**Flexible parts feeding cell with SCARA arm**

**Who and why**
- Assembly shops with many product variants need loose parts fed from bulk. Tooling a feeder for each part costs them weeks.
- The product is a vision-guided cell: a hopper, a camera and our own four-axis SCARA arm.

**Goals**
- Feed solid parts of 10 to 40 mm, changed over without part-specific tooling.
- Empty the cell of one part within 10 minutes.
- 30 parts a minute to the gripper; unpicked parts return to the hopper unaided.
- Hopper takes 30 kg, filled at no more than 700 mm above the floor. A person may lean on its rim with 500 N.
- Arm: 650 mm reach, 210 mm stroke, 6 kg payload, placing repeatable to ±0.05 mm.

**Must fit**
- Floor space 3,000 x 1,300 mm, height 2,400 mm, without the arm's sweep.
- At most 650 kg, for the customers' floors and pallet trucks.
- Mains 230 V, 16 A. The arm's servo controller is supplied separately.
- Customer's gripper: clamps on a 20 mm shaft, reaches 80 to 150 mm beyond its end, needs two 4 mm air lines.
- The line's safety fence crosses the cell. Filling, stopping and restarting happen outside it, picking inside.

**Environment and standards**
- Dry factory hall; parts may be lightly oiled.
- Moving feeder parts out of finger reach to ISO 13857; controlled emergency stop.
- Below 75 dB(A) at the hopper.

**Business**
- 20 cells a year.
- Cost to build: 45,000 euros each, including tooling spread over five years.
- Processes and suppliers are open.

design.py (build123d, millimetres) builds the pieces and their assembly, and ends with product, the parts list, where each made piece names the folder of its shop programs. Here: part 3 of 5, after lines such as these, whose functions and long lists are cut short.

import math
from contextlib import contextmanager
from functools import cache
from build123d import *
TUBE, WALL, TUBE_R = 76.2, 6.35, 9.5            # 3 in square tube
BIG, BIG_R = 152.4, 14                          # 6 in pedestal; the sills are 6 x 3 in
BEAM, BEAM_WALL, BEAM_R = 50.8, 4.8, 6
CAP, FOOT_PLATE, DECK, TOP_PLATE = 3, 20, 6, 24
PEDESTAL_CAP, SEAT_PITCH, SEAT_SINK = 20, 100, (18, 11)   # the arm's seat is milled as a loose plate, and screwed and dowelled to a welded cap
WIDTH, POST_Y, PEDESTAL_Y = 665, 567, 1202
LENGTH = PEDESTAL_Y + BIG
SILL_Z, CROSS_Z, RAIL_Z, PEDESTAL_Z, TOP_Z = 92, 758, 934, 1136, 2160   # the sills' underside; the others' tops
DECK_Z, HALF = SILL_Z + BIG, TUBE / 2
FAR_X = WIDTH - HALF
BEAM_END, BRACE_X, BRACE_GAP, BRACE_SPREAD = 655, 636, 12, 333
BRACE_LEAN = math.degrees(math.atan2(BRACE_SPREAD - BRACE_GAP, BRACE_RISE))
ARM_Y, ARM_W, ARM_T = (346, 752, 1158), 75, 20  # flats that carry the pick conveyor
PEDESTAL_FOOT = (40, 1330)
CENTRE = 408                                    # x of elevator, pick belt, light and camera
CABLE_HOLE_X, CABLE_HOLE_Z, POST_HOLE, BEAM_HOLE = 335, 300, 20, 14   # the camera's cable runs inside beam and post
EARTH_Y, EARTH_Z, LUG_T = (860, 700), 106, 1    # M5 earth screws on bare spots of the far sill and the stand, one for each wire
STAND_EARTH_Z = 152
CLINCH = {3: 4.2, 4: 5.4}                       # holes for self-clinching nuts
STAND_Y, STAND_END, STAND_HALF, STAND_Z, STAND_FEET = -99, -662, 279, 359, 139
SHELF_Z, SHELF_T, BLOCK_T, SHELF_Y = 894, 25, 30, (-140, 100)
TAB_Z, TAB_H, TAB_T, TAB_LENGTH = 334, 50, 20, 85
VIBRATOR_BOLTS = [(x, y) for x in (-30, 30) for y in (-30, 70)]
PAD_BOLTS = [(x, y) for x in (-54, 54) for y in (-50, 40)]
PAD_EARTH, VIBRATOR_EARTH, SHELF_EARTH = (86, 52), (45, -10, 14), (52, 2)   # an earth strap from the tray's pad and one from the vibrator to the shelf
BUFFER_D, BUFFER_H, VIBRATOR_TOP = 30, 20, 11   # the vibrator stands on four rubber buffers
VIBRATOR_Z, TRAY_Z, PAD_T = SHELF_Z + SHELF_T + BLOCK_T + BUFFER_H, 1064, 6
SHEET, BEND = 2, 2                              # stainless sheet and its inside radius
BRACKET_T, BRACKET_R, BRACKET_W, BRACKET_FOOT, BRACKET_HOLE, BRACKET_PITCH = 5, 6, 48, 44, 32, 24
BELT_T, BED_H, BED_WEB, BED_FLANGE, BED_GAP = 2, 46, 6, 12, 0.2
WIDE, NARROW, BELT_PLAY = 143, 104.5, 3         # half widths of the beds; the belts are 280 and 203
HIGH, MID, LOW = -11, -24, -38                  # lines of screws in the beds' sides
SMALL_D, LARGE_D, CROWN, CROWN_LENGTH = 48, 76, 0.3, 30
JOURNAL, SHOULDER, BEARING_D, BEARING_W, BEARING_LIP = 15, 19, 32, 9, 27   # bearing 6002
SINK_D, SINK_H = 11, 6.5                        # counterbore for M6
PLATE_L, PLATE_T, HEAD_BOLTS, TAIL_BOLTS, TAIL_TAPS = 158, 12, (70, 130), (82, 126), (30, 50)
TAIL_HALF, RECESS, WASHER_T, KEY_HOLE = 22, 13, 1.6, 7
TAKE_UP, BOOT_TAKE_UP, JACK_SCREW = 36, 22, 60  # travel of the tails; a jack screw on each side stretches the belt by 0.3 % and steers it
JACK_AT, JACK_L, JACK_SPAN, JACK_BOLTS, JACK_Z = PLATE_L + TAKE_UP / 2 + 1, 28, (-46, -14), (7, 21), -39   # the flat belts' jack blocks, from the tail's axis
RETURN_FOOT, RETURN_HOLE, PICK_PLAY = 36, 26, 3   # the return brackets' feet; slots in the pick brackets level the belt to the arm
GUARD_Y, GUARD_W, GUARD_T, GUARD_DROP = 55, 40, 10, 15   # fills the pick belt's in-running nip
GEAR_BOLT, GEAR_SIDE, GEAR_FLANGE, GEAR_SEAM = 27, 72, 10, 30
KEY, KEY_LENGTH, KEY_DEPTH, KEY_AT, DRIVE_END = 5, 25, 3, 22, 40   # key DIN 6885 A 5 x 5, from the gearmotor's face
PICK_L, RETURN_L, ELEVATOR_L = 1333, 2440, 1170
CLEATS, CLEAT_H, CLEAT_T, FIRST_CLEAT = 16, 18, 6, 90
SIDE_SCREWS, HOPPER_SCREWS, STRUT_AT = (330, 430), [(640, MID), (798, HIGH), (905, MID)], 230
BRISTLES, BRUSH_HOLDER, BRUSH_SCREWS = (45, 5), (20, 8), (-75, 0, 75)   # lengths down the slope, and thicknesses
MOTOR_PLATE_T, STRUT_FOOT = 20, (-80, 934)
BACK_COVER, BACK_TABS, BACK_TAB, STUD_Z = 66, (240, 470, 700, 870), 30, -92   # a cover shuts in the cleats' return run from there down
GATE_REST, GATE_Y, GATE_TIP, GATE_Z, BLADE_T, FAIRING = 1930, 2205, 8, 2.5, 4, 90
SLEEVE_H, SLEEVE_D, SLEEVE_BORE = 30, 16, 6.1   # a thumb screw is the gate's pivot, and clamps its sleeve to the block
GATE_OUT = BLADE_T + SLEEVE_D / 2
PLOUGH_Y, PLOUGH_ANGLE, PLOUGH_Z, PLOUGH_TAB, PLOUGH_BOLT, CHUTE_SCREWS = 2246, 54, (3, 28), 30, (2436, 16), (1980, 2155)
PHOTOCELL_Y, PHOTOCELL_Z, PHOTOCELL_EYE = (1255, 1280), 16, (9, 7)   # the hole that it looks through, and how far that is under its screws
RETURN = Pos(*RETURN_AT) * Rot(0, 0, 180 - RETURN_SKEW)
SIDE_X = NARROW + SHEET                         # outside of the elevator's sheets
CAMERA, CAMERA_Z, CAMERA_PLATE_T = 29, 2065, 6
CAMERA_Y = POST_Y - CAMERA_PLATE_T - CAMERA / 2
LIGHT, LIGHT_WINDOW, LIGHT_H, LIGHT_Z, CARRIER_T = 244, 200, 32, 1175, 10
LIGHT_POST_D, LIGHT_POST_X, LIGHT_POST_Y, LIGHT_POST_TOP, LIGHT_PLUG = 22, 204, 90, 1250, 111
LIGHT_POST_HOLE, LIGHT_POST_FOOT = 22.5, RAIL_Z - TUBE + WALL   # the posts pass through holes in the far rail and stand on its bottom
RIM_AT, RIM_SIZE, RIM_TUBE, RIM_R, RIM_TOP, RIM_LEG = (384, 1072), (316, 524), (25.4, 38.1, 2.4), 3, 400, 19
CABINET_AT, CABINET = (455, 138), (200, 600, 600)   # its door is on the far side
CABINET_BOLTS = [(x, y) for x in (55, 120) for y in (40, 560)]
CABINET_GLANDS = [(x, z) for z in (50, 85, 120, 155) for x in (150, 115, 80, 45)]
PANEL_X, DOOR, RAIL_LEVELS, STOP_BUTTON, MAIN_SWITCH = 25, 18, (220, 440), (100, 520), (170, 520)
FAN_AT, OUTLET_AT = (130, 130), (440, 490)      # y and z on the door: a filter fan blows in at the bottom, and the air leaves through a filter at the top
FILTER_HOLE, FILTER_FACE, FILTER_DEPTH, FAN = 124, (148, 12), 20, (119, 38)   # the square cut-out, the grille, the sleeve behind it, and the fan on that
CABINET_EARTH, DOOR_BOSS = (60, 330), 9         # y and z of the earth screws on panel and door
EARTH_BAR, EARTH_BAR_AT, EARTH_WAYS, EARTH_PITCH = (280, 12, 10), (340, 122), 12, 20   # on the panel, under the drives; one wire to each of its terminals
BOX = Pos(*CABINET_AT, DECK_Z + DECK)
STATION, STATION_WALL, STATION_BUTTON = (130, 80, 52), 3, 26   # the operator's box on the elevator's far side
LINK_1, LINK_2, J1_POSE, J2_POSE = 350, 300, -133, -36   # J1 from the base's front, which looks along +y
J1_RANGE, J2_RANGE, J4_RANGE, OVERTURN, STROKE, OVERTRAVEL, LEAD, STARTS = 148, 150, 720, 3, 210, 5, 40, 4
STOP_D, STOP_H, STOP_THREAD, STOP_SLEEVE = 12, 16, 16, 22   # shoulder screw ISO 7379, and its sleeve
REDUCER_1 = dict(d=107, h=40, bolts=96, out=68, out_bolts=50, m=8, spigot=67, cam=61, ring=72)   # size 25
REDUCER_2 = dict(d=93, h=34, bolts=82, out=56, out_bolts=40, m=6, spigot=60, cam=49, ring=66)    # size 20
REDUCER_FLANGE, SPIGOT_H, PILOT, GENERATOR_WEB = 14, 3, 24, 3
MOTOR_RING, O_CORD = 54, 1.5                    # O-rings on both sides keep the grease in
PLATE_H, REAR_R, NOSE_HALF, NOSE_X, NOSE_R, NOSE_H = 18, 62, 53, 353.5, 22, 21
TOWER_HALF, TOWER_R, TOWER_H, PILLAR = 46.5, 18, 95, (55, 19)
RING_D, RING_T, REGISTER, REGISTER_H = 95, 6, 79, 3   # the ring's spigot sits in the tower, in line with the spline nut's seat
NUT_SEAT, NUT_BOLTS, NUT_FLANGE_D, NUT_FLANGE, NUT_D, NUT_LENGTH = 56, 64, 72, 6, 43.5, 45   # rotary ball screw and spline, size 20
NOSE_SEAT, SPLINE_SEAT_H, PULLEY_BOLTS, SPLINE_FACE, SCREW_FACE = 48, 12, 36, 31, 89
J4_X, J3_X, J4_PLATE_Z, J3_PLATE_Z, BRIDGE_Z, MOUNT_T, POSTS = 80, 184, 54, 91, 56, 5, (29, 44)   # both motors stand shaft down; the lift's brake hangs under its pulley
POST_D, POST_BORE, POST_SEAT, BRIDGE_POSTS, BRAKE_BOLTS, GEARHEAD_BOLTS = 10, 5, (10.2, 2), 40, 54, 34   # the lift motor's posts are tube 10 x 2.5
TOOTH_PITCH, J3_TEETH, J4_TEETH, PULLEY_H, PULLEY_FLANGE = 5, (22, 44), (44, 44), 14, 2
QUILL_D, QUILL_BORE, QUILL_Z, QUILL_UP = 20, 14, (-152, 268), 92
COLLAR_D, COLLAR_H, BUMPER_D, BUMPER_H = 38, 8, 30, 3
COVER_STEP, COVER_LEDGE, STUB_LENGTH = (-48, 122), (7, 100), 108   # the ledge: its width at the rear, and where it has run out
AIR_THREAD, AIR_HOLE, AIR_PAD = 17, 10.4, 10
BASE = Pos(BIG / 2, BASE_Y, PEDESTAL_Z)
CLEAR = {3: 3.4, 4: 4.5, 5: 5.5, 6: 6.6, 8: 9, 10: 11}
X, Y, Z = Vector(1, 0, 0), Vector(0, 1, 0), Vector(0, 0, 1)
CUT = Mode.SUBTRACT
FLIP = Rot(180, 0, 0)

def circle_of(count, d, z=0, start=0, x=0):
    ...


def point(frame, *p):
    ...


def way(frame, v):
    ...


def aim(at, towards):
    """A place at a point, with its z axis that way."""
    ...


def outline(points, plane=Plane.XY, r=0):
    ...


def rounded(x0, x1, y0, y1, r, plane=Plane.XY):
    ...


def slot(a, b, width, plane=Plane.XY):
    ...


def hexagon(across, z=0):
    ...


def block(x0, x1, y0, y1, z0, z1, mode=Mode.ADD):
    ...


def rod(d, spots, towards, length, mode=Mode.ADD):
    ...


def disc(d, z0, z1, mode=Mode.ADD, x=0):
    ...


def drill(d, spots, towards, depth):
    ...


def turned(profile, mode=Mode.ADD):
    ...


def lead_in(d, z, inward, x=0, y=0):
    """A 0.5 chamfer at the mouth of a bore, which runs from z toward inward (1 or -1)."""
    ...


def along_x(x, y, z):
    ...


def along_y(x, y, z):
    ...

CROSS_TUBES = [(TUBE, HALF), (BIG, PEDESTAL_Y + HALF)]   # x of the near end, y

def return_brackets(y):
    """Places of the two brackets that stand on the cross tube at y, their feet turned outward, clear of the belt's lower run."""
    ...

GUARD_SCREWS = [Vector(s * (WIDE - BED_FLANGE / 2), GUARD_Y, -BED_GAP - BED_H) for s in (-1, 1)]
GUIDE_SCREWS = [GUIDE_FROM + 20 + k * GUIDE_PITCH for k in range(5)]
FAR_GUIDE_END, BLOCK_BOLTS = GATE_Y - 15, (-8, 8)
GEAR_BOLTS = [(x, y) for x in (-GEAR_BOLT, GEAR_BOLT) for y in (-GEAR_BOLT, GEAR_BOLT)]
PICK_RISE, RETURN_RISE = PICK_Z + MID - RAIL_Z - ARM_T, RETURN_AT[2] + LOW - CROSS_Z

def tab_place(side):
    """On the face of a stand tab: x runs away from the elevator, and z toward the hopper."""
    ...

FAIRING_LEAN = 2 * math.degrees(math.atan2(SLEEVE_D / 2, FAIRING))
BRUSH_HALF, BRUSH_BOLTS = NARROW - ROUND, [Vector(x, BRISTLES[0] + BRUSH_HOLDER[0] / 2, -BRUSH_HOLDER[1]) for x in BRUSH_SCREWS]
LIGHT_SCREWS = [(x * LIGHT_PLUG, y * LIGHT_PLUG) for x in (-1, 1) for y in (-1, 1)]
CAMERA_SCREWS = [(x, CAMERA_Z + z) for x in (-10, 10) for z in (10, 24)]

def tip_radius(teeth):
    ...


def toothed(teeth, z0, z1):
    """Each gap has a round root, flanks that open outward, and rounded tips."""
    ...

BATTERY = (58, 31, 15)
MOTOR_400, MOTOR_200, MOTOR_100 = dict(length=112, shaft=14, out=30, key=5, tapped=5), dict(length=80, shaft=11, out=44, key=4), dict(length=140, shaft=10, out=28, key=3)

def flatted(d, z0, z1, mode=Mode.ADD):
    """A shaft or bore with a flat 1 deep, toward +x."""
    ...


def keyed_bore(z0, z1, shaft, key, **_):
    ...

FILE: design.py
def circular_spline(d, h, bolts, out, spigot, cam, **_):
    with BuildPart() as p:   # with the outer ring of the crossed roller bearing; its bore passes over the wave generator
        turned([(cam / 2 + 0.5, -2.8), (spigot / 2 - 0.02, -2.8), (spigot / 2 - 0.02, 0), (d / 2, 0), (d / 2, REDUCER_FLANGE), (d / 2 - 11, REDUCER_FLANGE), (d / 2 - 11, h - 3), (out / 2 + 0.05, h - 3),
                (out / 2 + 0.05, h - 6.9), (out / 2 + 4.15, h - 11), (out / 2 + 0.05, h - 15.1), (out / 2 + 0.05, 1), (cam / 2 + 0.5, 1)])
        drill(CLEAR[5], circle_of(8, bolts, start=22.5), Z, REDUCER_FLANGE)
    return p.part


def flexspline(h, out, out_bolts, m, cam, **_):
    with BuildPart() as p:   # with the output flange and the inner ring
        turned([(cam / 2 + 0.05, 1.5), (out / 2, 1.5), (out / 2, h - 15), (out / 2 + 4, h - 11), (out / 2, h - 7), (out / 2, h), (PILOT / 2 - 0.02, h), (PILOT / 2 - 0.02, h + 3), (0, h + 3), (0, h - 13), (cam / 2 + 0.05, h - 13)])
        drill(m, circle_of(8, out_bolts, h), -Z, 10.5)
    return p.part


SHAFT_END = MOTOR_400["out"] - PLATE_H          # of a joint's motor, beyond the reducer's face
BRAKE_SCREW = (10.5, 0, -8.5)                   # a set screw that bears on the shaft's flat


def wave_generator(cam, **_):
    top = SHAFT_END + GENERATOR_WEB
    with BuildPart() as p:   # keyed; a screw draws its web onto the shaft's end
        turned([(0, -10), (12, -10), (12, 2), (cam / 2, 2), (cam / 2, top - 1), (cam / 2 - 1, top), (0, top)])
        keyed_bore(-10, SHAFT_END, **MOTOR_400)
        lead_in(MOTOR_400["shaft"], -10, 1)
        disc(CLEAR[5], SHAFT_END, top, CUT)
    return p.part


def make_shoulder_circular_spline():
    return circular_spline(**REDUCER_1)


def make_shoulder_flexspline():
    return flexspline(**REDUCER_1)


def make_shoulder_wave_generator():
    return wave_generator(**REDUCER_1)


def make_elbow_circular_spline():
    return circular_spline(**REDUCER_2)


def make_elbow_flexspline():
    return flexspline(**REDUCER_2)


def make_elbow_wave_generator():
    return wave_generator(**REDUCER_2)


SPLINE_TRACKS = circle_of(3, QUILL_D + 1.2, start=60)


def make_quill():
    (low, top), r = QUILL_Z, QUILL_D / 2
    with BuildPart() as p:   # tool end: 20 h7, bore 14, a flat and a conical seat for a gripper's clamp
        turned([(QUILL_BORE / 2, low), (r - 0.5, low), (r, low + 0.5), (r, top - 0.5), (r - 0.5, top), (QUILL_BORE / 2, top)])
        turn = quill_turn()
        for z in range(top - 8 - LEAD, low + 30, -LEAD):
            add([Pos(0, 0, z) * Rot(0, 0, 360 * k / STARTS) * turn for k in range(STARTS)], mode=CUT)
        drill(3.2, [c + Z * low for c in SPLINE_TRACKS], Z, top - low)
        block(r - 1, r, -r, r, low + 10, low + 20, CUT)
        add(Solid.make_cone(1.8, 0, 1.8, Plane((0, -r - 0.3, low + 15), z_dir=Y)), mode=CUT)
    return p.part


def quill_turn():
    helix = Edge.make_helix(LEAD, LEAD, QUILL_D / 2 + 0.7).rotate(Axis.Z, 20)
    return Solid.sweep(Face(Wire.make_circle(1.6, Plane(helix @ 0, z_dir=helix % 0))), Wire([helix]), is_frenet=True)


def nut_race(r):
    return [(r, -15), (r + 2, -17), (r, -19)]


def nut_body(barrel, tail, length, bore=QUILL_D + 0.06):
    """A rotary nut, which is also its bearing's inner ring: its pulley face on z = 0, the rest toward -z. Its balls are left out."""
    r = NUT_D / 2
    turned([(bore / 2, 2), (PILOT / 2 - 0.02, 2), (PILOT / 2 - 0.02, 0), (r, 0), *nut_race(r), (r, -barrel), (tail / 2, -barrel), (tail / 2, -length), (bore / 2, -length)])
    drill(5, circle_of(4, PULLEY_BOLTS, start=45), -Z, 9)


def nut_bearing_outer_ring(low, top, flange_z):
    r, bore = NUT_SEAT / 2 - 0.01, NUT_D / 2 + 0.05
    with BuildPart() as p:
        turned([(bore, low), (r, low), (r, flange_z), (NUT_FLANGE_D / 2, flange_z), (NUT_FLANGE_D / 2, flange_z + NUT_FLANGE), (r, flange_z + NUT_FLANGE), (r, top), (bore, top), *nut_race(bore)])
        drill(CLEAR[4], circle_of(6, NUT_BOLTS, flange_z), Z, NUT_FLANGE)
    return p.part


def make_spline_bearing_outer_ring():
    return nut_bearing_outer_ring(-24, -5, PLATE_H - SPLINE_FACE)


def make_screw_bearing_outer_ring():
    return nut_bearing_outer_ring(-30, -4, SCREW_FACE - TOWER_H - RING_T - NUT_FLANGE)


def make_spline_nut():
    with BuildPart() as p:
        nut_body(24, 35, 43)
        rod(3.1, [c - Z * 43 for c in SPLINE_TRACKS], Z, 43)
    return p.part


def make_screw_nut():
    with BuildPart() as p:   # the upper bumper stops on its end
        nut_body(30, 39, NUT_LENGTH)
    return p.part


def make_quill_bumper():
    with BuildPart() as p:   # stretched onto the quill, against its collar
        disc(BUMPER_D, 0, BUMPER_H)
        disc(QUILL_D - 0.4, 0, BUMPER_H, CUT)
    return p.part


def make_stop_screw():
    top = STOP_H + 9
    with BuildPart() as p:   # z = 0 is its shoulder
        turned(shank(10, STOP_THREAD) + [(STOP_D / 2, 0), (STOP_D / 2, STOP_H), (9, STOP_H), (9, top - 1), (8, top), (0, top)])
        extrude(hexagon(6, top), -5, mode=CUT)
    return p.part


def make_stop_sleeve():
    with BuildPart() as p:
        disc(STOP_SLEEVE, 0, STOP_H)
        disc(STOP_D, 0, STOP_H, CUT)
    return p.part


def make_stop_collar():
    with BuildPart() as p:
        turned([(QUILL_D / 2, 0), (COLLAR_D / 2 - 1, 0), (COLLAR_D / 2, 1), (COLLAR_D / 2, COLLAR_H - 1), (COLLAR_D / 2 - 1, COLLAR_H), (QUILL_D / 2, COLLAR_H)])
        block(0, COLLAR_D, -0.7, 0.7, 0, COLLAR_H, CUT)
        drill(6, [(14.5, 6, COLLAR_H / 2)], Y, 10)
        rod(3, [(14.5, -6, COLLAR_H / 2)], Y, 12)
        rod(5.5, [(14.5, 6, COLLAR_H / 2)], Y, 3)
    return p.part


SET_SCREW_Z = 16.5


def motor_pulley(teeth, motor):
    with BuildPart() as p:
        disc(2 * tip_radius(teeth) + 5, 0, 1)
        toothed(teeth, 1, 12)
        disc(2 * tip_radius(teeth) + 5, 12, 13)
        disc(22, 13, 20)
        keyed_bore(0, 20, **motor)
        drill(4, [(0, 0, SET_SCREW_Z)], X, 11)
    return p.part


def make_lift_motor_pulley():
    return motor_pulley(J3_TEETH[0], MOTOR_200)


def make_roll_motor_pulley():
    return motor_pulley(J4_TEETH[0], MOTOR_100)


def belt_loop(a, ra, b, rb, t, plane):
    """A closed band of thickness t round two wheels."""
    a, b = Vector(a), Vector(b)
    along = (b - a).normalized()
    turn = math.degrees(math.acos((ra - rb) / (b - a).length))
    up, down = along.rotate(Axis.Z, turn), along.rotate(Axis.Z, -turn)
    with BuildSketch(plane) as s:
        for more, mode in ((t, Mode.ADD), (0, CUT)):
            with BuildLine():
                ThreePointArc(a + up * (ra + more), a - along * (ra + more), a + down * (ra + more))
                Line(a + down * (ra + more), b + down * (rb + more))
                ThreePointArc(b + down * (rb + more), b + along * (rb + more), b + up * (rb + more))
                Line(b + up * (rb + more), a + up * (ra + more))
            make_face(mode=mode)
    return s.sketch


def timing_belt(x, small, large):
    with BuildPart() as p:   # its teeth are left out
        extrude(belt_loop((x, 0), tip_radius(small) + 0.02, (LINK_2, 0), tip_radius(large) + 0.02, 1.7, Plane.XY), 9)
    return p.part


def make_lift_belt():
    return timing_belt(J3_X, *J3_TEETH)


def make_roll_belt():
    return timing_belt(J4_X, *J4_TEETH)


def make_brake():
    with BuildPart() as p:
        disc(46, 0, 22)
        extrude(slot((-BRAKE_BOLTS / 2, 0), (BRAKE_BOLTS / 2, 0), 11), 3)
        disc(22, 0, 22, CUT)
        disc(36.2, 3.9, 7.1, CUT)
        drill(CLEAR[3], circle_of(2, BRAKE_BOLTS), Z, 3)
    return p.part


def make_brake_hub():
    with BuildPart() as p:   # a square hub in its friction disc; its collar reaches through the bridge
        block(-7.5, 7.5, -7.5, 7.5, 0, 10)
        disc(36, 4, 7)
        disc(21, -12, 0)
        flatted(MOTOR_200["shaft"], -12, 10, CUT)
        drill(4, [BRAKE_SCREW], -X, 6)
    return p.part


def make_conduit_gland():
    ribs = [(r, 18 + 10.5 * k + dz) for k in range(7) for r, dz in ((9.6, 0), (9.6, 5), (13.5 - 0.2 * k, 5.5), (13.5 - 0.2 * k, 10))]
    with BuildPart() as p:
        turned([(8.6, -13), (12.5, -13), (12.5, 0), (14, 0), (14, 18), *ribs, (9.6, 92), (12, 92), (12, STUB_LENGTH), (8.6, STUB_LENGTH)])
        extrude(hexagon(30), 6)
        disc(17.2, 0, 6, CUT)
    return p.part


def make_gland_nut():
    return nut(25, 30, 5)


def panel_socket(m):
    r = m / 2
    with BuildPart() as p:
        turned([(0, -12), (r, -12), (r, 0), (r + 3.5, 0), (r + 3.5, 4), (r - 0.5, 4), (r - 0.5, 20), (r - 3, 20), (r - 3, 8), (0, 8)])
        block(-1, 1, r - 4.5, r - 2.5, 8, 20)
    return p.part


def make_arm_socket():
    return panel_socket(32)


def make_signal_socket():
    return panel_socket(25)


def make_socket_nut():
    return nut(32, 38, 5)


def make_air_fitting():
    with BuildPart() as p:
        extrude(hexagon(13), 6)
        disc(11, 6, 13)
        disc(10, -AIR_THREAD, 0)
        disc(4, -AIR_THREAD, 13, CUT)
    return p.part


def make_battery_socket():
    with BuildPart() as p:   # with the pack's plug in it
        turned([(0, -9), (5, -9), (5, 0), (6.5, 0), (6.5, 2), (4.5, 2), (4.5, 10), (0, 10)])
    return p.part


def make_fitting_nut():
    return nut(10, 16, 5)


def make_battery_pack():
    w, h, d = BATTERY
    with BuildPart() as p:
        block(-w / 2, w / 2, -h / 2, h / 2, 0, d)
        fillet(p.edges().filter_by(Axis.X), 6)
    return p.part


# ---------------------------------------------------------------- bought: conveyors, vision and cabinet
def conveyor_belt(half, length, head, tail):
    extrude(belt_loop((0, -head / 2), head / 2, (length, -tail / 2), tail / 2, BELT_T, Plane.YZ), half - BELT_PLAY, both=True)


def make_pick_belt():
    with BuildPart() as p:
        conveyor_belt(WIDE, PICK_L, LARGE_D, SMALL_D)
    return p.part


def make_return_belt():
    with BuildPart() as p:
        conveyor_belt(NARROW, RETURN_L, SMALL_D, SMALL_D)
    return p.part


def on_belt(run):
    """The place on the elevator's belt after that much of its run, from the head downward."""
    arc = math.pi * (LARGE_D / 2 + BELT_T)
    back, run = divmod(run, ELEVATOR_L + arc)
    start = Pos(0, back * ELEVATOR_L, LOW) * Rot(180 * back, 0, 0)
    return start * Pos(0, min(run, ELEVATOR_L), 0) * Rot(-180 * max(run - ELEVATOR_L, 0) / arc, 0, 0) * Pos(0, 0, LARGE_D / 2 + BELT_T / 2)

def make_elevator_belt():
    pitch = 2 * (ELEVATOR_L + math.pi * (LARGE_D / 2 + BELT_T)) / CLEATS
    with BuildPart() as p:
        conveyor_belt(NARROW, ELEVATOR_L, LARGE_D, LARGE_D)
        with Locations(*[on_belt(FIRST_CLEAT + k * pitch) for k in range(CLEATS)]):
            Box(2 * (NARROW - BELT_PLAY), CLEAT_T, CLEAT_H + BELT_T / 2, align=(Align.CENTER, Align.CENTER, Align.MIN))
    return p.part


SMALL_GEAR, LARGE_GEAR, ENCODER_SOCKET = dict(depth=70, neck=50, d=62, length=110), dict(depth=140, neck=110, d=70, length=142), 10


def gearmotor(depth, neck, d, length):
    a, z = GEAR_SIDE / 2, depth - 35
    with BuildPart() as p:   # right-angle, with a hollow shaft on z; the motor lies toward +x
        extrude(rounded(-a, neck, -a, a, 4), GEAR_SEAM)
        extrude(rounded(-a, a + 4, -a, a, 4), depth)
        extrude(rounded(0, neck, -a, a, 4, Plane.XY.offset(depth)), -depth + 22)
        for x, y in GEAR_BOLTS:
            block(x - 6 if x > 0 else -a, x + 6, y / abs(y) * (GEAR_BOLT - 6), y / abs(y) * a, GEAR_FLANGE, depth, CUT)
        drill(CLEAR[6], GEAR_BOLTS, Z, GEAR_FLANGE)
        disc(40, depth, depth + 2)
        if depth > 100:   # a square motor with ribs, an end cap, and a terminal box with a screwed lid
            for start, end, inset in ((0, length - 26, 0), (length - 26, length - 24, 1.5), (length - 24, length, 0)):
                extrude(rounded(inset - d / 2, d / 2 - inset, z - d / 2 + inset, z + d / 2 - inset, 10, Plane.YZ.offset(neck + start)), end - start)
            for k in (-1, 1):
                block(neck + 8, neck + length - 30, k * 12 - 3, k * 12 + 3, depth - 2, depth, CUT)
                block(neck + 8, neck + length - 30, d / 2 - 2, d / 2, z + 13 + k * 5.5 - 2.5, z + 13 + k * 5.5 + 2.5, CUT)
            rod(9, [(neck, k * (a - 5), depth - 5) for k in (-1, 1)], X, 5)
            rod(7, [(neck + length - 40, -21, depth)], Z, 2)
            for k in (-1, 1):   # flutes along the gear case, and the seam of its flange
                extrude(slot((-a, k * (a + 4)), (-GEAR_BOLT + 2, k * (a + 4)), 22, Plane.XY.offset(GEAR_SEAM + 8)), depth, mode=CUT)
                drill(26, [(GEAR_BOLT, k * (a + 3), GEAR_SEAM + 8)], Z, depth)
                block(-a, neck, k * (a - 1), k * a, GEAR_SEAM, GEAR_SEAM + 1.5, CUT)
            block(neck - 8, neck + 62, -22, 38, 53, 107)
            extrude(rounded(neck - 9, neck + 63, 52, 108, 4, Plane.XZ.offset(-42)), 4)
            rod(7, [(neck + x, 42, h) for x in (-2, 56) for h in (59, 101)], Y, 2)
        else:
            rod(d, [(neck, 0, z)], X, length - 24)
            rod(d + 2, [(neck + length - 24, 0, z)], X, 24)
            block(neck + 15, neck + 70, 20, 50, z - 22, z + 22)
            rod(12, [(neck + length, 0, z)], X, ENCODER_SOCKET)
        disc(25.1, 0, depth + 2, CUT)
        disc(40.1, 19.95, 40.05, CUT)
    return p.part


def gear_output(depth, **_):
    with BuildPart() as p:
        disc(25, 0.5, depth + 3)
        disc(40, 20, 40)
        disc(JOURNAL, 0, DRIVE_END + 2, CUT)
        block(0, JOURNAL / 2 + 2.3, -KEY / 2, KEY / 2, 0, DRIVE_END + 2, CUT)
    return p.part


def make_belt_gearmotor():
    return gearmotor(**SMALL_GEAR)


def make_belt_gearmotor_output():
    return gear_output(**SMALL_GEAR)


def make_elevator_gearmotor():
    return gearmotor(**LARGE_GEAR)


def make_elevator_gearmotor_output():
    return gear_output(**LARGE_GEAR)


def make_key():
    with BuildPart() as p:
        extrude(slot((0, (KEY - KEY_LENGTH) / 2), (0, (KEY_LENGTH - KEY) / 2), KEY, Plane.YZ), KEY)
    return p.part


def make_bearing_inner_ring():
    with BuildPart() as p:
        turned([(JOURNAL / 2, 0.3), (JOURNAL / 2 + 0.3, 0), (10.2, 0), (10.2, BEARING_W), (JOURNAL / 2 + 0.3, BEARING_W), (JOURNAL / 2, BEARING_W - 0.3)])
    return p.part


def make_bearing_outer_ring():
    with BuildPart() as p:
        turned([(10.25, 0.3), (13.2, 0.3), (13.2, 0), (BEARING_D / 2, 0), (BEARING_D / 2, BEARING_W), (13.2, BEARING_W), (13.2, BEARING_W - 0.3), (10.25, BEARING_W - 0.3)])
    return p.part


def make_vibrator():
    top = TRAY_Z - PAD_T - VIBRATOR_Z
    with BuildPart() as p:
        block(-45, 45, -95, 90, 0, 28)
        block(-30, 30, -30, 30, 28, 60)
        block(-40, 40, -85, 66, top - 25, top - VIBRATOR_TOP)
        block(-62, 62, -62, 52, top - VIBRATOR_TOP, top)
        for y in (-70, 82):   # leaning packs of leaf springs; it shakes by 0.5, and is drawn as one solid
            extrude(outline([(y, 24), (y + 6, 24), (y - 14, top - 13), (y - 20, top - 13)], Plane.YZ), 36, both=True)
        drill(8, VIBRATOR_BOLTS, Z, BUFFER_H + 3)
        drill(CLEAR[5], [(x, y, top) for x, y in PAD_BOLTS], -Z, VIBRATOR_TOP)
        drill(5, [VIBRATOR_EARTH], -X, 10)
    return p.part


def make_strip_brush():
    (free, t), (w, h) = BRISTLES, BRUSH_HOLDER
    with BuildPart() as p:   # its bristles are drawn as one strip
        block(-BRUSH_HALF, BRUSH_HALF, free, free + w, -h, 0)
        extrude(outline([(0, 0), (0, -1), (t, -t), (free, -t), (free, 0)], Plane.YZ), BRUSH_HALF, both=True)
        drill(4, BRUSH_BOLTS, Z, h - 1.5)
    return p.part


def make_rubber_buffer():
    with BuildPart() as p:   # a stud on top, and a tapped insert below
        disc(BUFFER_D, -BUFFER_H, 0)
        disc(8, 0, BUFFER_H)
        drill(8, [(0, 0, -BUFFER_H)], Z, 12)
    return p.part


def make_light():
    with BuildPart() as p:
        extrude(rounded(-LIGHT / 2, LIGHT / 2, -LIGHT / 2, LIGHT / 2, 2), -LIGHT_H)
        extrude(rounded(-LIGHT_WINDOW / 2, LIGHT_WINDOW / 2, -LIGHT_WINDOW / 2, LIGHT_WINDOW / 2, 2), -LIGHT_H, mode=CUT)
        disc(12, 0, CARRIER_T + 26, x=LIGHT_PLUG + 5)
        drill(4, LIGHT_SCREWS, -Z, 9)
    return p.part


def make_camera():
    a = CAMERA / 2
    with BuildPart() as p:   # C-mount, 1 in x 32, on z = 0
        extrude(rounded(-a, a, -a, a, 2), 32)
        rod(12, [(2, -3, 32)], Z, 16)
        disc(25.4, 0, 5, CUT)
        drill(3, [(x, a, z - CAMERA_Z) for x, z in CAMERA_SCREWS], -Y, 5)
    return p.part


def make_lens():
    with BuildPart() as p:
        turned([(0, 4), (12.7, 4), (12.7, 0), (13.5, 0), (13.5, -5), (15, -5), (15, -14), (14.2, -14), (14.2, -18), (15, -18), (15, -32), (12, -32), (11, -28), (0, -28)])
    return p.part


def make_photocell():
    with BuildPart() as p:
        extrude(rounded(-17, 17, -12, 8, 2), 11)
        drill(CLEAR[3], [(y - sum(PHOTOCELL_Y) / 2, 0) for y in PHOTOCELL_Y], Z, 11)
    return p.part


def make_levelling_foot():
    with BuildPart() as p:
        turned([(0, 0), (38, 0), (38, 6), (35, 9), (14, 18), (11, 24), (8, 26), (8, 145), (7, 146), (0, 146)])
        extrude(hexagon(19, 28), 10)
    return p.part


def make_bin():
    with BuildPart() as p:
        extrude(rounded(-125, 125, -228, 228, 14), 110, taper=-1.5)
        for x, y, a, b in [(0, y, 129.5, 1.5) for y in range(-200, 201, 40)] + [(x, 0, 1.5, 232.5) for x in range(-100, 101, 40)]:   # ribs
            block(x - a, x + a, y - b, y + b, 0, 110)
        extrude(rounded(-121, 121, -224, 224, 10, Plane.XY.offset(4)), 108, taper=-1.5, mode=CUT)
    return p.part


RAIL_SCREWS = (80, 520)
BAR_SCREWS = [s * (EARTH_BAR[0] / 2 - 8) for s in (-1, 1)]
BAR_TERMINALS = [(k - (EARTH_WAYS - 1) / 2) * EARTH_PITCH for k in range(EARTH_WAYS)]
PANEL_NUTS = [(PANEL_X, y, z) for y in RAIL_SCREWS for z in RAIL_LEVELS] + [(PANEL_X, *CABINET_EARTH)] + [(PANEL_X, EARTH_BAR_AT[0] + y, EARTH_BAR_AT[1]) for y in BAR_SCREWS]
DOOR_EARTH = (CABINET[0] - 1.5 - DOOR_BOSS, *CABINET_EARTH)


def make_cabinet():
    d, w, h = CABINET
    with BuildPart() as p:   # with its mounting panel and gland plate
        block(0, d - DOOR, 0, w, 0, h)
        block(1.5, d - DOOR - 1.5, 1.5, w - 1.5, 1.5, h - 1.5, CUT)
        block(d - DOOR - 2, d, 20, w - 20, 20, h - 20, CUT)
        block(PANEL_X - 3, PANEL_X, 25, w - 25, 110, h - 25)
        rod(10, [(1, y, z) for y in (35, w - 35) for z in (120, h - 35)], X, PANEL_X - 3)
        block(27, 170, w - 6, w, 30, 175)
        drill(16, [(x, w, z) for x, z in CABINET_GLANDS], -Y, 6)
        drill(CLEAR[6], CABINET_BOLTS, Z, 1.5)
        rod(10, PANEL_NUTS, -X, 8)
        drill(5, PANEL_NUTS, -X, 8)
    return p.part


def make_cabinet_door():
    d, w, h = CABINET
    with BuildPart() as p:   # its hinges and the tongues of its latches are left out, and it is drawn shut
        block(d - DOOR, d, 2, w - 2, 2, h - 2)
        block(d - DOOR, d - 1.5, 3.5, w - 3.5, 3.5, h - 3.5, CUT)
        rod(24, [(d, 25, z) for z in (90, h - 90)], X, 6)
        drill(22.4, [(d, *STOP_BUTTON), (d, *MAIN_SWITCH)], -X, 1.5)
        rod(10, [DOOR_EARTH], X, DOOR_BOSS)
        drill(5, [DOOR_EARTH], X, DOOR_BOSS)
        for y, z in (FAN_AT, OUTLET_AT):
            block(d - 1.5, d, y - FILTER_HOLE / 2, y + FILTER_HOLE / 2, z - FILTER_HOLE / 2, z + FILTER_HOLE / 2, CUT)
    return p.part


def door_filter():
    """A grille on z = 0, the door's outside, and a sleeve whose four tongues snap behind the sheet. Its mat is left out."""
    (side, t), a = FILTER_FACE, FILTER_HOLE / 2 - 0.2
    extrude(rounded(-side / 2, side / 2, -side / 2, side / 2, 5), t)
    block(-a, a, -a, a, -FILTER_DEPTH, 0)
    block(2 - a, a - 2, 2 - a, a - 2, -FILTER_DEPTH, t - 3, CUT)
    with Locations((0, 0, t)), GridLocations(0, 9, 1, 13):
        Box(2 * a - 12, 5, t, mode=CUT)
    with PolarLocations(a - 1, 4):
        with Locations((0, 0, -9)):
            Box(2, 16, 18, mode=CUT)
        add(Solid.extrude(outline([(-1, -18), (1, -18), (1, -8), (1.7, -2.5), (1.7, -1.5), (-1, -1.5)], Plane.XZ.offset(7)).face(), Y * 14))


def make_outlet_filter():
    with BuildPart() as p:
        door_filter()
    return p.part


def make_filter_fan():
    side, depth = FAN
    with BuildPart() as p:   # its impeller is left out
        door_filter()
        extrude(rounded(-side / 2 - 1, side / 2 + 1, -side / 2 - 1, side / 2 + 1, 1, Plane.XY.offset(-FILTER_DEPTH)), -2)
        extrude(rounded(-side / 2, side / 2, -side / 2, side / 2, 5, Plane.XY.offset(-FILTER_DEPTH)), -depth)
        disc(side - 5, -FILTER_DEPTH - depth, -FILTER_DEPTH, CUT)
    return p.part


def make_din_rail():
    with BuildPart() as p:   # EN 60715, 35 x 7.5; z = 0 on the panel
        half = [(13.5, 0), (13.5, 6.5), (17.5, 6.5), (17.5, 7.5), (12.5, 7.5), (12.5, 1)]
        extrude(outline(half + [(-y, z) for y, z in reversed(half)], Plane.YZ), 235, both=True)
        drill(CLEAR[5], [(y - CABINET[1] / 2, 0) for y in RAIL_SCREWS], Z, 1)
    return p.part


def make_earth_bar():
    length, w, t = EARTH_BAR
    with BuildPart() as p:   # with its terminal screws; z = 0 on the panel
        block(-length / 2, length / 2, -w / 2, w / 2, 0, t)
        rod(7, [(x, 0, t) for x in BAR_TERMINALS], Z, 3)
        drill(4, [(x, -w / 2, t / 2) for x in BAR_TERMINALS], Y, w)
        drill(CLEAR[5], [(x, 0) for x in BAR_SCREWS], Z, t)
    return p.part


UNIT_SIZES = {"Belt inverter": (68, 128, 118), "Vibrator controller": (45, 100, 110), "Power supply": (40, 125, 113), "PLC": (110, 100, 75),
              "Safety relay": (45, 100, 114), "Contactor": (45, 77, 86), "Main breaker": (36, 85, 70),
              "Vision controller": (56, 120, 105), "Ethernet switch": (30, 100, 75), "Encoder splitter": (23, 100, 100)}


def rail_unit(name):
    w, h, d = UNIT_SIZES[name]
    with BuildPart() as p:   # clips over the DIN rail
        block(-w / 2, w / 2, -h / 2, h / 2, 4, d)
        catch = [(18.2, 4), (16.9, 6), (16.9, 6.45), (17.55, 6.45), (17.55, 7.5)]
        extrude(outline(catch + [(-y, z) for y, z in reversed(catch)], Plane.YZ), w / 2, both=True, mode=CUT)
        block(-w / 2, w / 2, -22, -19.2, 4, 26, CUT)
        block(-w / 2, w / 2, -17.55, -16, 7.5, 26, CUT)
        for s in (-1, 1):
            block(-w / 2, w / 2, s * (h / 2 - 14), s * h / 2, d - 20, d, CUT)
    return p.part


def make_belt_inverter():
    return rail_unit("Belt inverter")


def make_vibrator_controller():
    return rail_unit("Vibrator controller")


def make_power_supply():
    return rail_unit("Power supply")


def make_plc():
    return rail_unit("PLC")


def make_safety_relay():
    return rail_unit("Safety relay")


def make_vision_controller():
    return rail_unit("Vision controller")


def make_ethernet_switch():
    return rail_unit("Ethernet switch")


def make_encoder_splitter():
    return rail_unit("Encoder splitter")


def make_contactor():
    return rail_unit("Contactor")


def make_main_breaker():
    return rail_unit("Main breaker")


def make_stop_button():
    with BuildPart() as p:
        turned([(0, -45), (10, -45), (10, -12), (11, -12), (11, 0), (15, 0), (15, 8), (10, 8), (10, 18), (20, 18), (20, 25), (14, 30), (0, 31)])
    return p.part


def make_start_button():
    with BuildPart() as p:
        turned([(0, -45), (10, -45), (10, -12), (11, -12), (11, 0), (15, 0), (15, 10), (12, 10), (12, 9), (0, 9)])
    return p.part


def make_main_switch():
    with BuildPart() as p:   # z = 0 is the outside of the door
        block(-22, 22, -22, 22, -56, -1.5)
        disc(22, -1.5, 9)
    return p.part


def make_main_switch_handle():
    with BuildPart() as p:   # it takes a padlock at "off"
        disc(54, 0, 16)
        extrude(slot((0, -22), (0, 22), 12, Plane.XY.offset(16)), 16)
        drill(8, [(-6, 18, 24)], X, 12)
        disc(22, 0, 11, CUT)
    return p.part


STATION_BOLTS = [(y - sum(SIDE_SCREWS) / 2, 0) for y in SIDE_SCREWS]
STATION_GLAND = Vector(0, -STATION[1] / 2, 24)


def make_operator_box():
    (w, h, d), t = STATION, STATION_WALL
    with BuildPart() as p:
        extrude(rounded(-w / 2, w / 2, -h / 2, h / 2, 6), d - t)
        extrude(rounded(t - w / 2, w / 2 - t, 2 * t - h / 2, h / 2 - t, 3, Plane.XY.offset(t)), d, mode=CUT)
        drill(CLEAR[6], STATION_BOLTS, Z, t)
        drill(16, [STATION_GLAND], Y, 2 * t)
    return p.part


def make_operator_box_lid():
    (w, h, d), t = STATION, STATION_WALL
    with BuildPart() as p:   # with its four captive screws
        extrude(rounded(-w / 2, w / 2, -h / 2, h / 2, 6), -t)
        rod(6, [(a * (w / 2 - 5), b * (h / 2 - 5)) for a in (-1, 1) for b in (-1, 1)], Z, 1)
        drill(22.4, [(s * STATION_BUTTON, 0) for s in (-1, 1)], -Z, t)
    return p.part


def make_earth_lug():
    with BuildPart() as p:   # its barrel points to +x
        disc(10, 0, LUG_T)
        block(0, 9, -2.5, 2.5, 0, LUG_T)
        rod(5, [(8, 0, 2.6)], X, 7)
        disc(5.3, 0, LUG_T, CUT)
    return p.part


def make_button_nut():
    return nut(22, 27, 5)


# ---------------------------------------------------------------- standard parts
def shank(d, length, top=0):
    c = min(0.12 * d, 0.6)
    return [(0, -length), (d / 2 - c, -length), (d / 2, c - length), (d / 2, top)]


def make_cap_screw(d, length):
    r = {3: 5.5, 4: 7, 5: 8.5, 6: 10, 8: 13, 10: 16}[d] / 2
    with BuildPart() as p:
        turned(shank(d, length) + [(r, 0), (r, 0.9 * d), (0.9 * r, d), (0, d)])
        extrude(hexagon({3: 2.5, 4: 3, 5: 4, 6: 5, 8: 6, 10: 8}[d], d), -0.55 * d, mode=CUT)
    return p.part


def make_button_screw(d, length):
    r, h = {3: 5.7, 4: 7.6, 5: 9.5, 6: 10.5}[d] / 2, 0.55 * d
    with BuildPart() as p:
        turned(shank(d, length) + [(r, 0), (r, 0.15 * h), (0.9 * r, 0.4 * h), (0.42 * r, h), (0, h)])
        extrude(hexagon({3: 2, 4: 2.5, 5: 3, 6: 3.6}[d] * 0.85, h), -0.6 * h, mode=CUT)
    return p.part


def make_countersunk_screw(d, length):
    with BuildPart() as p:
        turned(shank(d, length, -0.62 * d) + [(1.12 * d, 0), (0, 0)])
        extrude(hexagon({3: 2, 4: 2.5}[d]), -0.43 * d, mode=CUT)
    return p.part


def make_set_screw(d, length):
    with BuildPart() as p:
        turned(shank(d, length) + [(0, 0)])
        extrude(hexagon(d / 2), -d / 2, mode=CUT)
    return p.part


def make_jack_screw():
    return make_set_screw(6, JACK_SCREW)


def make_tapping_screw(d, length):
    with BuildPart() as p:
        turned([(0, -length), (0.1 * d, -length), (d / 2, 0.8 * d - length), (d / 2, 0), (0.94 * d, 0), (0.94 * d, 0.48 * d), (0.64 * d, 0.83 * d), (0, 0.83 * d)])
    return p.part


def make_gate_pivot():
    with BuildPart() as p:   # its knurl is left out
        turned(shank(6, 40) + [(6, 0), (6, 8), (8, 10), (11.5, 10), (12, 10.5), (12, 14.5), (11.5, 15), (0, 15)])
    return p.part


def make_stud():
    with BuildPart() as p:   # z = 0 is flush with the sheet's far face
        turned([(0, 0), (2.5, 0), (2.5, 11.4), (1.9, 12), (0, 12)])
    return p.part


def nut(d, across, h):
    with BuildPart() as p:
        extrude(hexagon(across), h)
        disc(d, 0, h, CUT)
    return p.part


def make_lock_nut():
    with BuildPart() as p:
        add(nut(5, 8, 4.7))
        turned([(2.5, 4.7), (3.75, 4.7), (3.2, 6.2), (2.5, 6.2)])
    return p.part


def clinch_nut(m, d, h):
    with BuildPart() as p:
        turned([(m / 2, -0.9), (CLINCH[m] / 2, -0.9), (CLINCH[m] / 2, 0), (d / 2, 0), (d / 2, h), (m / 2, h)])
    return p.part


def make_clinch_nut_m3():
    return clinch_nut(3, 6.3, 1.5)


def make_clinch_nut_m4():
    return clinch_nut(4, 7.9, 2)


def make_foot_nut():
    return nut(16, 24, 8)


def make_dowel():
    with BuildPart() as p:
        turned([(0, 0), (2.4, 0), (3, 0.6), (3, 19.4), (2.4, 20), (0, 20)])
    return p.part


def make_washer():
    with BuildPart() as p:
        disc(12, 0, WASHER_T)
        disc(6.4, 0, WASHER_T, CUT)
    return p.part


def o_ring(bore):
    with BuildPart() as p:
        Torus((bore + O_CORD) / 2, O_CORD / 2)
    return p.part


def make_shoulder_o_ring():
    return o_ring(REDUCER_1["ring"])


def make_reducer_o_ring():
    return o_ring(REDUCER_2["ring"])


def make_motor_o_ring():
    return o_ring(MOTOR_RING)


def grommet(hole, wall):
    r = hole / 2
    with BuildPart() as p:   # z = 0 is the outside of the wall
        turned([(4, 2), (r + 2, 2), (r + 2, 0), (r, 0), (r, -wall), (r + 1, -wall), (r, -wall - 2), (4, -wall - 2)])
    return p.part


def make_beam_grommet():
    return grommet(BEAM_HOLE, BEAM_WALL)


def make_post_grommet():
    return grommet(POST_HOLE, WALL)


def make_cable_gland():
    with BuildPart() as p:
        turned([(4, -8), (8, -8), (8, 0), (7.6, 0), (7.6, 5.5), (10.6, 5.5), (10.6, 19), (7.6, 25), (4, 25)])
        extrude(hexagon(19), 3.5)
        disc(8, 0, 4, CUT)
    return p.part


# ---------------------------------------------------------------- where each copy stands, in the order of assembly
PLACES, BODIES, JOINS, STEPS, LUGS = {}, {"frame": []}, [], [[]], {}
carrier = ["frame"]


def listed(v):
    return [round(c, 6) for c in v]


def copy_of(piece, place, body=None):
    PLACES.setdefault(piece, []).append(place)
    name = f"{piece}-{len(PLACES[piece])}"
    BODIES.setdefault(body or carrier[-1], []).append(name)
    return name


def step(names, come, travel):
    """come: the way that they come from, or a list of moves from their place outward."""
    how = {} if come is None else {"path": [listed(move) for move in come]} if isinstance(come, list) else {"from": listed(come), "travel": travel}
    STEPS[-1].append({"put": names, **how})


def put(piece, place, come=None, travel=200, body=None, **joins):
    """One copy, the way it comes from, and what it is joined to: weld=[...], press=[...] and so on."""
    name = copy_of(piece, place, body)
    step([name], come, travel)
    JOINS.extend([name, other, kind] for kind, others in joins.items() for other in others)
    return name


def put_unit(parts, come, travel=100):
    """The parts of one bought unit, each as (piece, place, body)."""
    names = [copy_of(*part) for part in parts]
    step(names, come, travel)
    return names


def put_belt(piece, place):
    """A timing belt is laid in slack before the wheel or shaft that closes its loop, and then tensioned; "wound" stands for that."""
    name = copy_of(piece, place)
    STEPS[-1].append({"put": [name], "in_place": "wound"})
    return name


def fasten(piece, frame, spots, head, body=None, then=()):
    """Screws or nuts at these spots of a frame; head is the way that their heads look, and then the rest of their way out.
    Machine screws in the arm, the conveyors and the buffer are set with medium threadlocker, which isn't listed as a join."""
    names = [copy_of(piece, frame * aim(s, head), body) for s in spots]
    out, travel = way(frame, head), 6 + (float(piece.rpartition("x")[2]) if "x" in piece.split()[-1] else 10)
    step(names, [out * travel, *then] if then else out, travel)
    return names


def fasten_in_slot(frame, spots, head):
    """M6 screws with washers."""
    fasten("Washer", frame, spots, head)
    fasten("Button screw M6x20", frame, [Vector(s) + head * WASHER_T for s in spots], head)


def button(piece, place, wall):
    put(piece, place, way(place, Z), 60)
    put("Button nut", place * Pos(0, 0, -wall - 5), way(place, -Z), 60)


def clinch(m, sheet, frame, spots, side):
    for spot in spots:
        put(f"Clinch nut M{m}", frame * aim(spot, side), way(frame, side), 6, press=[sheet])


def earth(name, frame, spot, out, barrel, screw="Button screw M5x8"):
    """A lug for one earth wire, under a screw of its own."""
    lug = LUGS[name] = frame * Plane(spot, x_dir=barrel, z_dir=out).location
    put("Earth lug", lug, way(lug, Z), 20)
    fasten(screw, lug, [(0, 0, LUG_T)], Z)


@contextmanager
def group(name, come=None, travel=300):
    STEPS.append([])
    yield
    steps = STEPS.pop()
    STEPS[-1].append({"group": name, "steps": steps})
    step(["@" + name], come, travel)


@contextmanager
def riding_on(body):
    carrier.append(body)
    yield
    carrier.pop()


def level(plates):
    """A levelling foot and its lock nut under each of these places."""
    for x, y in plates:
        with group(f"foot {len(PLACES.get('Levelling foot', [])) + 1}", -Z, 80):
            put("Levelling foot", Pos(x, y, 0))
            put("Foot nut", Pos(x, y, SILL_Z - FOOT_PLATE - 8), Z, 90)


def weld_frame():
    low, sill, rail = SILL_Z - FOOT_PLATE, SILL_Z + BIG / 2, RAIL_Z - HALF
    pedestal = put("Pedestal", Pos(BIG / 2, PEDESTAL_Y + BIG / 2, SILL_Z))
    near_sill = put("Near sill", along_y(HALF, TUBE, sill), -X, weld=[pedestal])
    near_leg = put("Leg", Pos(HALF, HALF, SILL_Z) * Rot(0, 0, 180), -Y, weld=[near_sill])
    front_sill = put("Front sill", along_x(TUBE, HALF, sill), -Y, weld=[near_leg])
    rear_sill = put("Rear sill", along_x(BIG, LENGTH - HALF, sill), Y, weld=[pedestal])
    far_legs = [put("Leg", Pos(FAR_X, y, SILL_Z) * Rot(0, 0, 90), X, weld=[to]) for y, to in ((HALF, front_sill), (LENGTH - HALF, rear_sill))]
    far_sill = put("Far sill", along_y(FAR_X, TUBE, sill), X, weld=far_legs)
    put("Pedestal foot", Pos(0, PEDESTAL_Y, low), -Z, weld=[pedestal])
    for leg, x, y, turn in ((near_leg, HALF, HALF, 0), (far_legs[0], FAR_X, HALF, 0), (far_legs[1], FAR_X, LENGTH - HALF, 180)):
        put("Leg foot", Pos(x, y, low) * Rot(0, 0, turn), -Z, weld=[leg])
    put("Deck", Pos(0, 0, DECK_Z), Z, 1000, weld=[near_sill, far_sill, front_sill, rear_sill])
    post = put("Gantry post", Pos(HALF, POST_Y + HALF, DECK_Z), -X, weld=[near_sill])
    put("Front cross tube", along_x(*CROSS_TUBES[0], CROSS_Z - HALF), -Y, weld=[near_leg, far_legs[0]])
    cross = put("Rear cross tube", along_x(*CROSS_TUBES[1], CROSS_Z - HALF), Z, 500, weld=[pedestal, far_legs[1]])
    put("Tube cap", along_x(WIDTH - CAP, CROSS_TUBES[1][1], CROSS_Z - HALF), X, weld=[cross])
    front_rail = put("Front rail", along_y(HALF, CAP, rail), -X, weld=[near_leg, post])
    rear_rail = put("Rear rail", along_y(HALF, POST_Y + TUBE, rail), -X, weld=[post, pedestal])
    far_rail = put("Far rail", along_y(FAR_X, CAP, rail), Z, weld=far_legs)
    for x, y, come, to in ((HALF, 0, -Y, front_rail), (FAR_X, 0, -Y, far_rail), (FAR_X, LENGTH - CAP, Y, far_rail)):
        put("Tube cap", along_y(x, y, rail), come, weld=[to])
    for y in ARM_Y:
        put("Conveyor arm", Pos(0, y, RAIL_Z), Z, 300, weld=[front_rail if y < POST_Y else rear_rail, far_rail])
    put("Pedestal cap", BASE * Pos(0, 0, -TOP_PLATE - PEDESTAL_CAP), Z, weld=[pedestal])
    for s in (-1, 1):
        put("Light post", Pos(CENTRE + LIGHT_POST_X, CAMERA_Y + s * LIGHT_POST_Y, LIGHT_POST_FOOT), Z, weld=[far_rail])
    beam_at = (POST_Y + BEAM / 2, TOP_Z - BEAM / 2)
    beam = put("Camera beam", along_x(TUBE, *beam_at), Z, weld=[post])
    put("Tube cap", Pos(HALF, POST_Y + HALF, TOP_Z - CAP), Z, weld=[post])
    put("Beam cap", along_x(BEAM_END - CAP, *beam_at), X, weld=[beam])
    for turn in (0, 180):
        put("Brace", Pos(BRACE_X, beam_at[0], RAIL_Z) * Rot(0, 0, turn) * Pos(0, -BRACE_SPREAD, 0) * Rot(-BRACE_LEAN, 0, 0), X, weld=[beam, far_rail])
    for name, y in zip(("frame", "frame to stand"), EARTH_Y):
        earth(name, Pos(), (WIDTH, y, EARTH_Z), X, -Y)
    level([(HALF, HALF), PEDESTAL_FOOT, (FAR_X, HALF), (FAR_X, LENGTH - HALF)])


def weld_stand():
    low, mid = SILL_Z - FOOT_PLATE, STAND_Z - HALF
    post = put("Stand post", Pos(CENTRE, STAND_Y, SILL_Z) * Rot(0, 0, 180))
    put("Stand foot", Pos(CENTRE, STAND_Y, low), -Z, weld=[post])
    put("Shelf", Pos(CENTRE, 0, SHELF_Z), Z, weld=[post])
    for s in (-1, 1):
        x, across = CENTRE + s * (STAND_HALF - HALF), Pos(CENTRE, STAND_Y, mid) * Rot(0, 0, 90 - 90 * s)
        cross = put("Stand cross tube", across * along_x(HALF, 0, 0), X * s, weld=[post])
        put("Tube cap", across * along_x(STAND_HALF - CAP, 0, 0), X * s, weld=[cross])
        rail = put("Stand rail", along_y(x, STAND_END + CAP, mid), -Y, weld=[cross])
        put("Tube cap", along_y(x, STAND_END, mid), -Y, weld=[rail])
        leg = put("Stand leg", Pos(x, STAND_END + CAP + HALF, SILL_Z) * Rot(0, 0, 180), -Z, weld=[rail])
        put("Stand leg foot", Pos(x, STAND_END + CAP + HALF, low), -Z, weld=[leg])
        put("Stand tab", tab_place(s) * Pos(0, 0, -TAB_T / 2), Z, weld=[rail])
    earth("stand", Pos(), (CENTRE + HALF, STAND_Y, STAND_EARTH_Z), X, Y)
    level([(CENTRE + s * x, y) for x, y in ((STAND_FEET, STAND_Y), (STAND_HALF - HALF, STAND_END + CAP + HALF)) for s in (-1, 1)])


RAIL_UNITS = ([("Belt inverter", 150), ("Belt inverter", 70), ("Belt inverter", -10), ("Vibrator controller", -85), ("Contactor", -188)],
              [("Vision controller", 184), ("Ethernet switch", 137), ("Encoder splitter", 107), ("PLC", 37), ("Safety relay", -45), ("Power supply", -96), ("Main breaker", -142), ("Contactor", -188)])


def fit_deck():
    with group("cabinet", [Z * 4, X * 400]):
        put("Cabinet", BOX)
        fasten("Cable gland", BOX, [(x, CABINET[1], z) for x, z in CABINET_GLANDS], Y)
    fasten("Button screw M6x8", BOX, [(x, y, 1.5) for x, y in CABINET_BOLTS], Z, then=[Z * 30, X * 400])
    for z, units in zip(RAIL_LEVELS, RAIL_UNITS):
        panel_at = BOX * Plane((PANEL_X, CABINET[1] / 2, z), x_dir=Y, z_dir=X).location
        rail = put("DIN rail", panel_at, X, 300)
        fasten("Button screw M5x6", BOX, [(PANEL_X + 1, y, z) for y in RAIL_SCREWS], X)
        for unit, x in units:
            put(unit, panel_at * Pos(x, 0, 0), X, 300, snap=[rail])
    bar = BOX * Plane((PANEL_X, *EARTH_BAR_AT), x_dir=Y, z_dir=X).location
    put("Earth bar", bar, X, 300)
    fasten("Button screw M5x16", bar, [(x, 0, EARTH_BAR[2]) for x in BAR_SCREWS], Z)
    earth("panel", BOX, (PANEL_X, *CABINET_EARTH), X, -Z)
    with group("door", X, 100):
        put("Cabinet door", BOX)
        button("Stop button", BOX * aim((CABINET[0], *STOP_BUTTON), X), 1.5)
        switch = BOX * Plane((CABINET[0], *MAIN_SWITCH), x_dir=Y, z_dir=X).location
        put("Main switch", switch, -X, 30)
        put("Main switch handle", switch, X, 30)
        earth("door", BOX, DOOR_EARTH, -X, -Z)
        for piece, spot in (("Filter fan", FAN_AT), ("Outlet filter", OUTLET_AT)):
            put(piece, BOX * Plane((CABINET[0], *spot), x_dir=Y, z_dir=X).location, X, 70, snap=["Cabinet door-1"])
    with group("bin rim", Z, 120):
        (w, l), tubes = RIM_SIZE, []
        for k, piece in enumerate(("Bin rim side", "Bin rim end") * 2):
            half, length = (w / 2, l) if k % 2 == 0 else (l / 2, w)
            place = Pos(*RIM_AT, RIM_TOP - RIM_TUBE[1] / 2) * Rot(0, 0, 90 * k) * Plane((half - RIM_TUBE[0] / 2, length / 2, 0), x_dir=X, z_dir=-Y).location
            tubes.append(put(piece, place, Z if k else None, weld=tubes[-1:] + tubes[:k == 3]))
        for a in (-1, 1):
            for b in (-1, 1):
                at = Pos(RIM_AT[0] + a * (w - RIM_TUBE[0]) / 2, RIM_AT[1] + b * (l / 2 - 36), DECK_Z + DECK)
                JOINS.append([put("Bin rim leg", at, -Z, weld=[tubes[1 - a]]), "Deck-1", "rests"])
    put("Bin", Pos(RIM_AT[0], RIM_AT[1], DECK_Z + DECK), Z, 200, rests=["Deck-1"])


def plate_place(frame, side, inside, y, z):
    return frame * Plane((side * inside, y, z), x_dir=-Y if y else Y, z_dir=X * side).location


def close_pulley(name, wheel, at, out, plates):
    """Each bearing is pressed onto its journal by its inner ring, and its plate slides over it."""
    for place, come, plate in zip(at, out, plates):
        _, inner = put_unit([("Bearing outer ring", place, None), ("Bearing inner ring", place, name)], come, 100)
        JOINS.append([inner, wheel, "press"])
        put(plate, place, come, 100)
        if name.endswith("tail"):
            fasten_in_slot(place, [(x, 0, PLATE_T - SINK_H) for x in TAIL_BOLTS], Z)
        else:
            fasten("Cap screw M6x16", place, [(x, 0, PLATE_T - SINK_H) for x in HEAD_BOLTS], Z)


def fit_jack(frame, side, half, length, carries=None):
    """A flat belt's jack block, and the screw that pushes its tail plate."""
    place, out = frame * Pos(side * (half + PLATE_T / 2), length - JACK_AT, 0), X * side
    put("Jack block", place, way(frame, out), 30)
    if carries:
        put(carries, frame * Pos(out * (half + PLATE_T)), way(frame, out), 300)
    fasten("Cap screw M5x25", place, [out * (PLATE_T / 2 + SHEET * bool(carries)) + Vector(0, -y, MID) for y in JACK_BOLTS], out)
    put("Jack screw", frame * aim((side * (half + PLATE_T / 2), length - PLATE_L - JACK_SCREW, JACK_Z), -Y), way(frame, -Y), JACK_SCREW + 6)


def gear_up(name, place, motor, turn, wheel, screw):
    put("Key", place * Pos(JOURNAL / 2 - KEY_DEPTH, 0, KEY_AT), way(place, X), 20, body=name, press=[wheel])
    case, output = put_unit([(motor, place * Rot(0, 0, turn), None), (motor + " output", place, name)], way(place, Z), 60)
    fasten(screw, place, [(x, y, GEAR_FLANGE) for x, y in GEAR_BOLTS], Z)
    return [case, output]


CONVEYORS = {}


def build_conveyor(name, frame, half, length, head, tail, side, turn=0):
    title, big = name.capitalize(), name == "elevator"
    put(f"{title} bed", frame)
    if name == "pick":
        step([copy_of("Guard post", frame * aim(c, -Z)) for c in GUARD_SCREWS], -Z, 20)
        put("Nip guard", frame * Pos(0, GUARD_Y, GUARD_SCREWS[0].Z - GUARD_DROP) * FLIP, -Z, 20)
        fasten("Countersunk screw M4x35", frame, [c - Z * (GUARD_DROP + GUARD_T) for c in GUARD_SCREWS], -Z)
    ends = (("drive", 0, head, ("Drive plate", "Head plate")), ("tail", length, tail, ("Boot plate" if big else "Tail plate",) * 2))
    wheels = [put(f"{title} {role} pulley", frame * Plane((0, y, z), x_dir=Y, z_dir=X * side).location, way(frame, Z), 100, body=f"{name} {role}") for role, y, z, _ in ends]
    belt = put(f"{title} belt", frame, way(frame, X * -side), 2 * half + 30)
    for s in (-1, 1) * big:
        with group(f"elevator side {s + 2}", way(frame, X * s), 100):
            sheet = put("Elevator side", frame * Plane.YZ.offset(NARROW if s > 0 else -SIDE_X).location)
            for d in BACK_TABS:
                put("Stud", frame * aim((s * NARROW, d, STUD_Z), X * s), way(frame, X * -s), 15, press=[sheet])
    for wheel, (role, y, z, plates) in zip(wheels, ends):
        at = [plate_place(frame, s, SIDE_X if big and not y else half, y, z) for s in (side, -side)]
        close_pulley(f"{name} {role}", wheel, at, [way(a, Z) for a in at], plates)
    face = plate_place(frame, side, (SIDE_X if big else half) + PLATE_T, 0, head)
    if big:
        put("Motor plate", face, way(face, Z), 70)
        motor = gear_up(f"{name} drive", face * Pos(0, 0, MOTOR_PLATE_T), "Elevator gearmotor", turn, wheels[0], "Cap screw M6x40")
    else:
        motor = gear_up(f"{name} drive", face, "Belt gearmotor", turn, wheels[0], "Cap screw M6x20")
    forward = X if big else -X   # the flat belts run from their drives, the elevator's up to its drive
    CONVEYORS[name] = dict(axis=listed(way(frame, forward)), drive=listed(point(frame, 0, 0, head)), tail=listed(point(frame, 0, length, tail)), wheels=wheels, belt=belt, motor=motor)

def fit_return_conveyor():
    brackets = [b for _, y in CROSS_TUBES for b in return_brackets(y)]
    for b in brackets:
        put("Return bracket", RETURN * b, Z, 60)
        fasten("Cap screw M6x12", RETURN * b, [(RETURN_HOLE, s * BRACKET_PITCH / 2, BRACKET_T) for s in (-1, 1)], Z)
    near, out = RETURN * Pos(NARROW, 0, 0), way(RETURN, X)
    with group("return conveyor", [Z * 25, way(RETURN, -Y) * 2800]):
        build_conveyor("return", RETURN, NARROW, RETURN_L, MID, MID, -1, 90)
        fit_jack(RETURN, -1, NARROW, RETURN_L)
        fit_jack(RETURN, 1, NARROW, RETURN_L, "Plough")
        put("Near guide", near * Plane.YZ.location, Z, 80)
        fasten("Button screw M4x10", near, [(SHEET, y, HIGH) for y in GUIDE_SCREWS], X)
        put("Far guide", RETURN * Plane.YZ.offset(-SIDE_X).location, Z, 80)
        fasten("Button screw M4x10", RETURN, [(-SIDE_X, y, HIGH) for y in GUIDE_SCREWS + [FAR_GUIDE_END - 20]], -X)
    for b in brackets:
        fasten("Button screw M6x16", RETURN * b, [(BRACKET_T, s * BRACKET_PITCH / 2, RETURN_RISE) for s in (-1, 1)], X)
    for y in (GATE_REST, GATE_Y):
        post = near * Pos(GATE_OUT, y, GATE_Z)
        put("Gate block", post, out, 60)
        fasten("Cap screw M5x35", post, [(GATE_OUT, d, MID - GATE_Z) for d in BLOCK_BOLTS], X)
        if y == GATE_REST:
            put("Gate sleeve", post, Z, 40)
        else:
            with group("gate", Z, 60), riding_on("gate"):
                sleeve = put("Gate sleeve", post)
                blade = put("Gate blade", post * Plane.YZ.offset(-GATE_OUT).location, -out, 30, weld=[sleeve])
                put("Gate fairing", post * Pos(-SLEEVE_D / 2, -FAIRING, 0) * Rot(0, 0, -FAIRING_LEAN) * Plane.YZ.location, out, 30, weld=[blade, sleeve])
    for y in (GATE_REST, GATE_Y):
        put("Gate pivot", near * Pos(GATE_OUT, y, GATE_Z + SLEEVE_H), Z, 60)
    put("Side chute", near, out, 300)
    fasten("Button screw M4x10", near, [(SHEET, y, HIGH) for y in CHUTE_SCREWS], X)
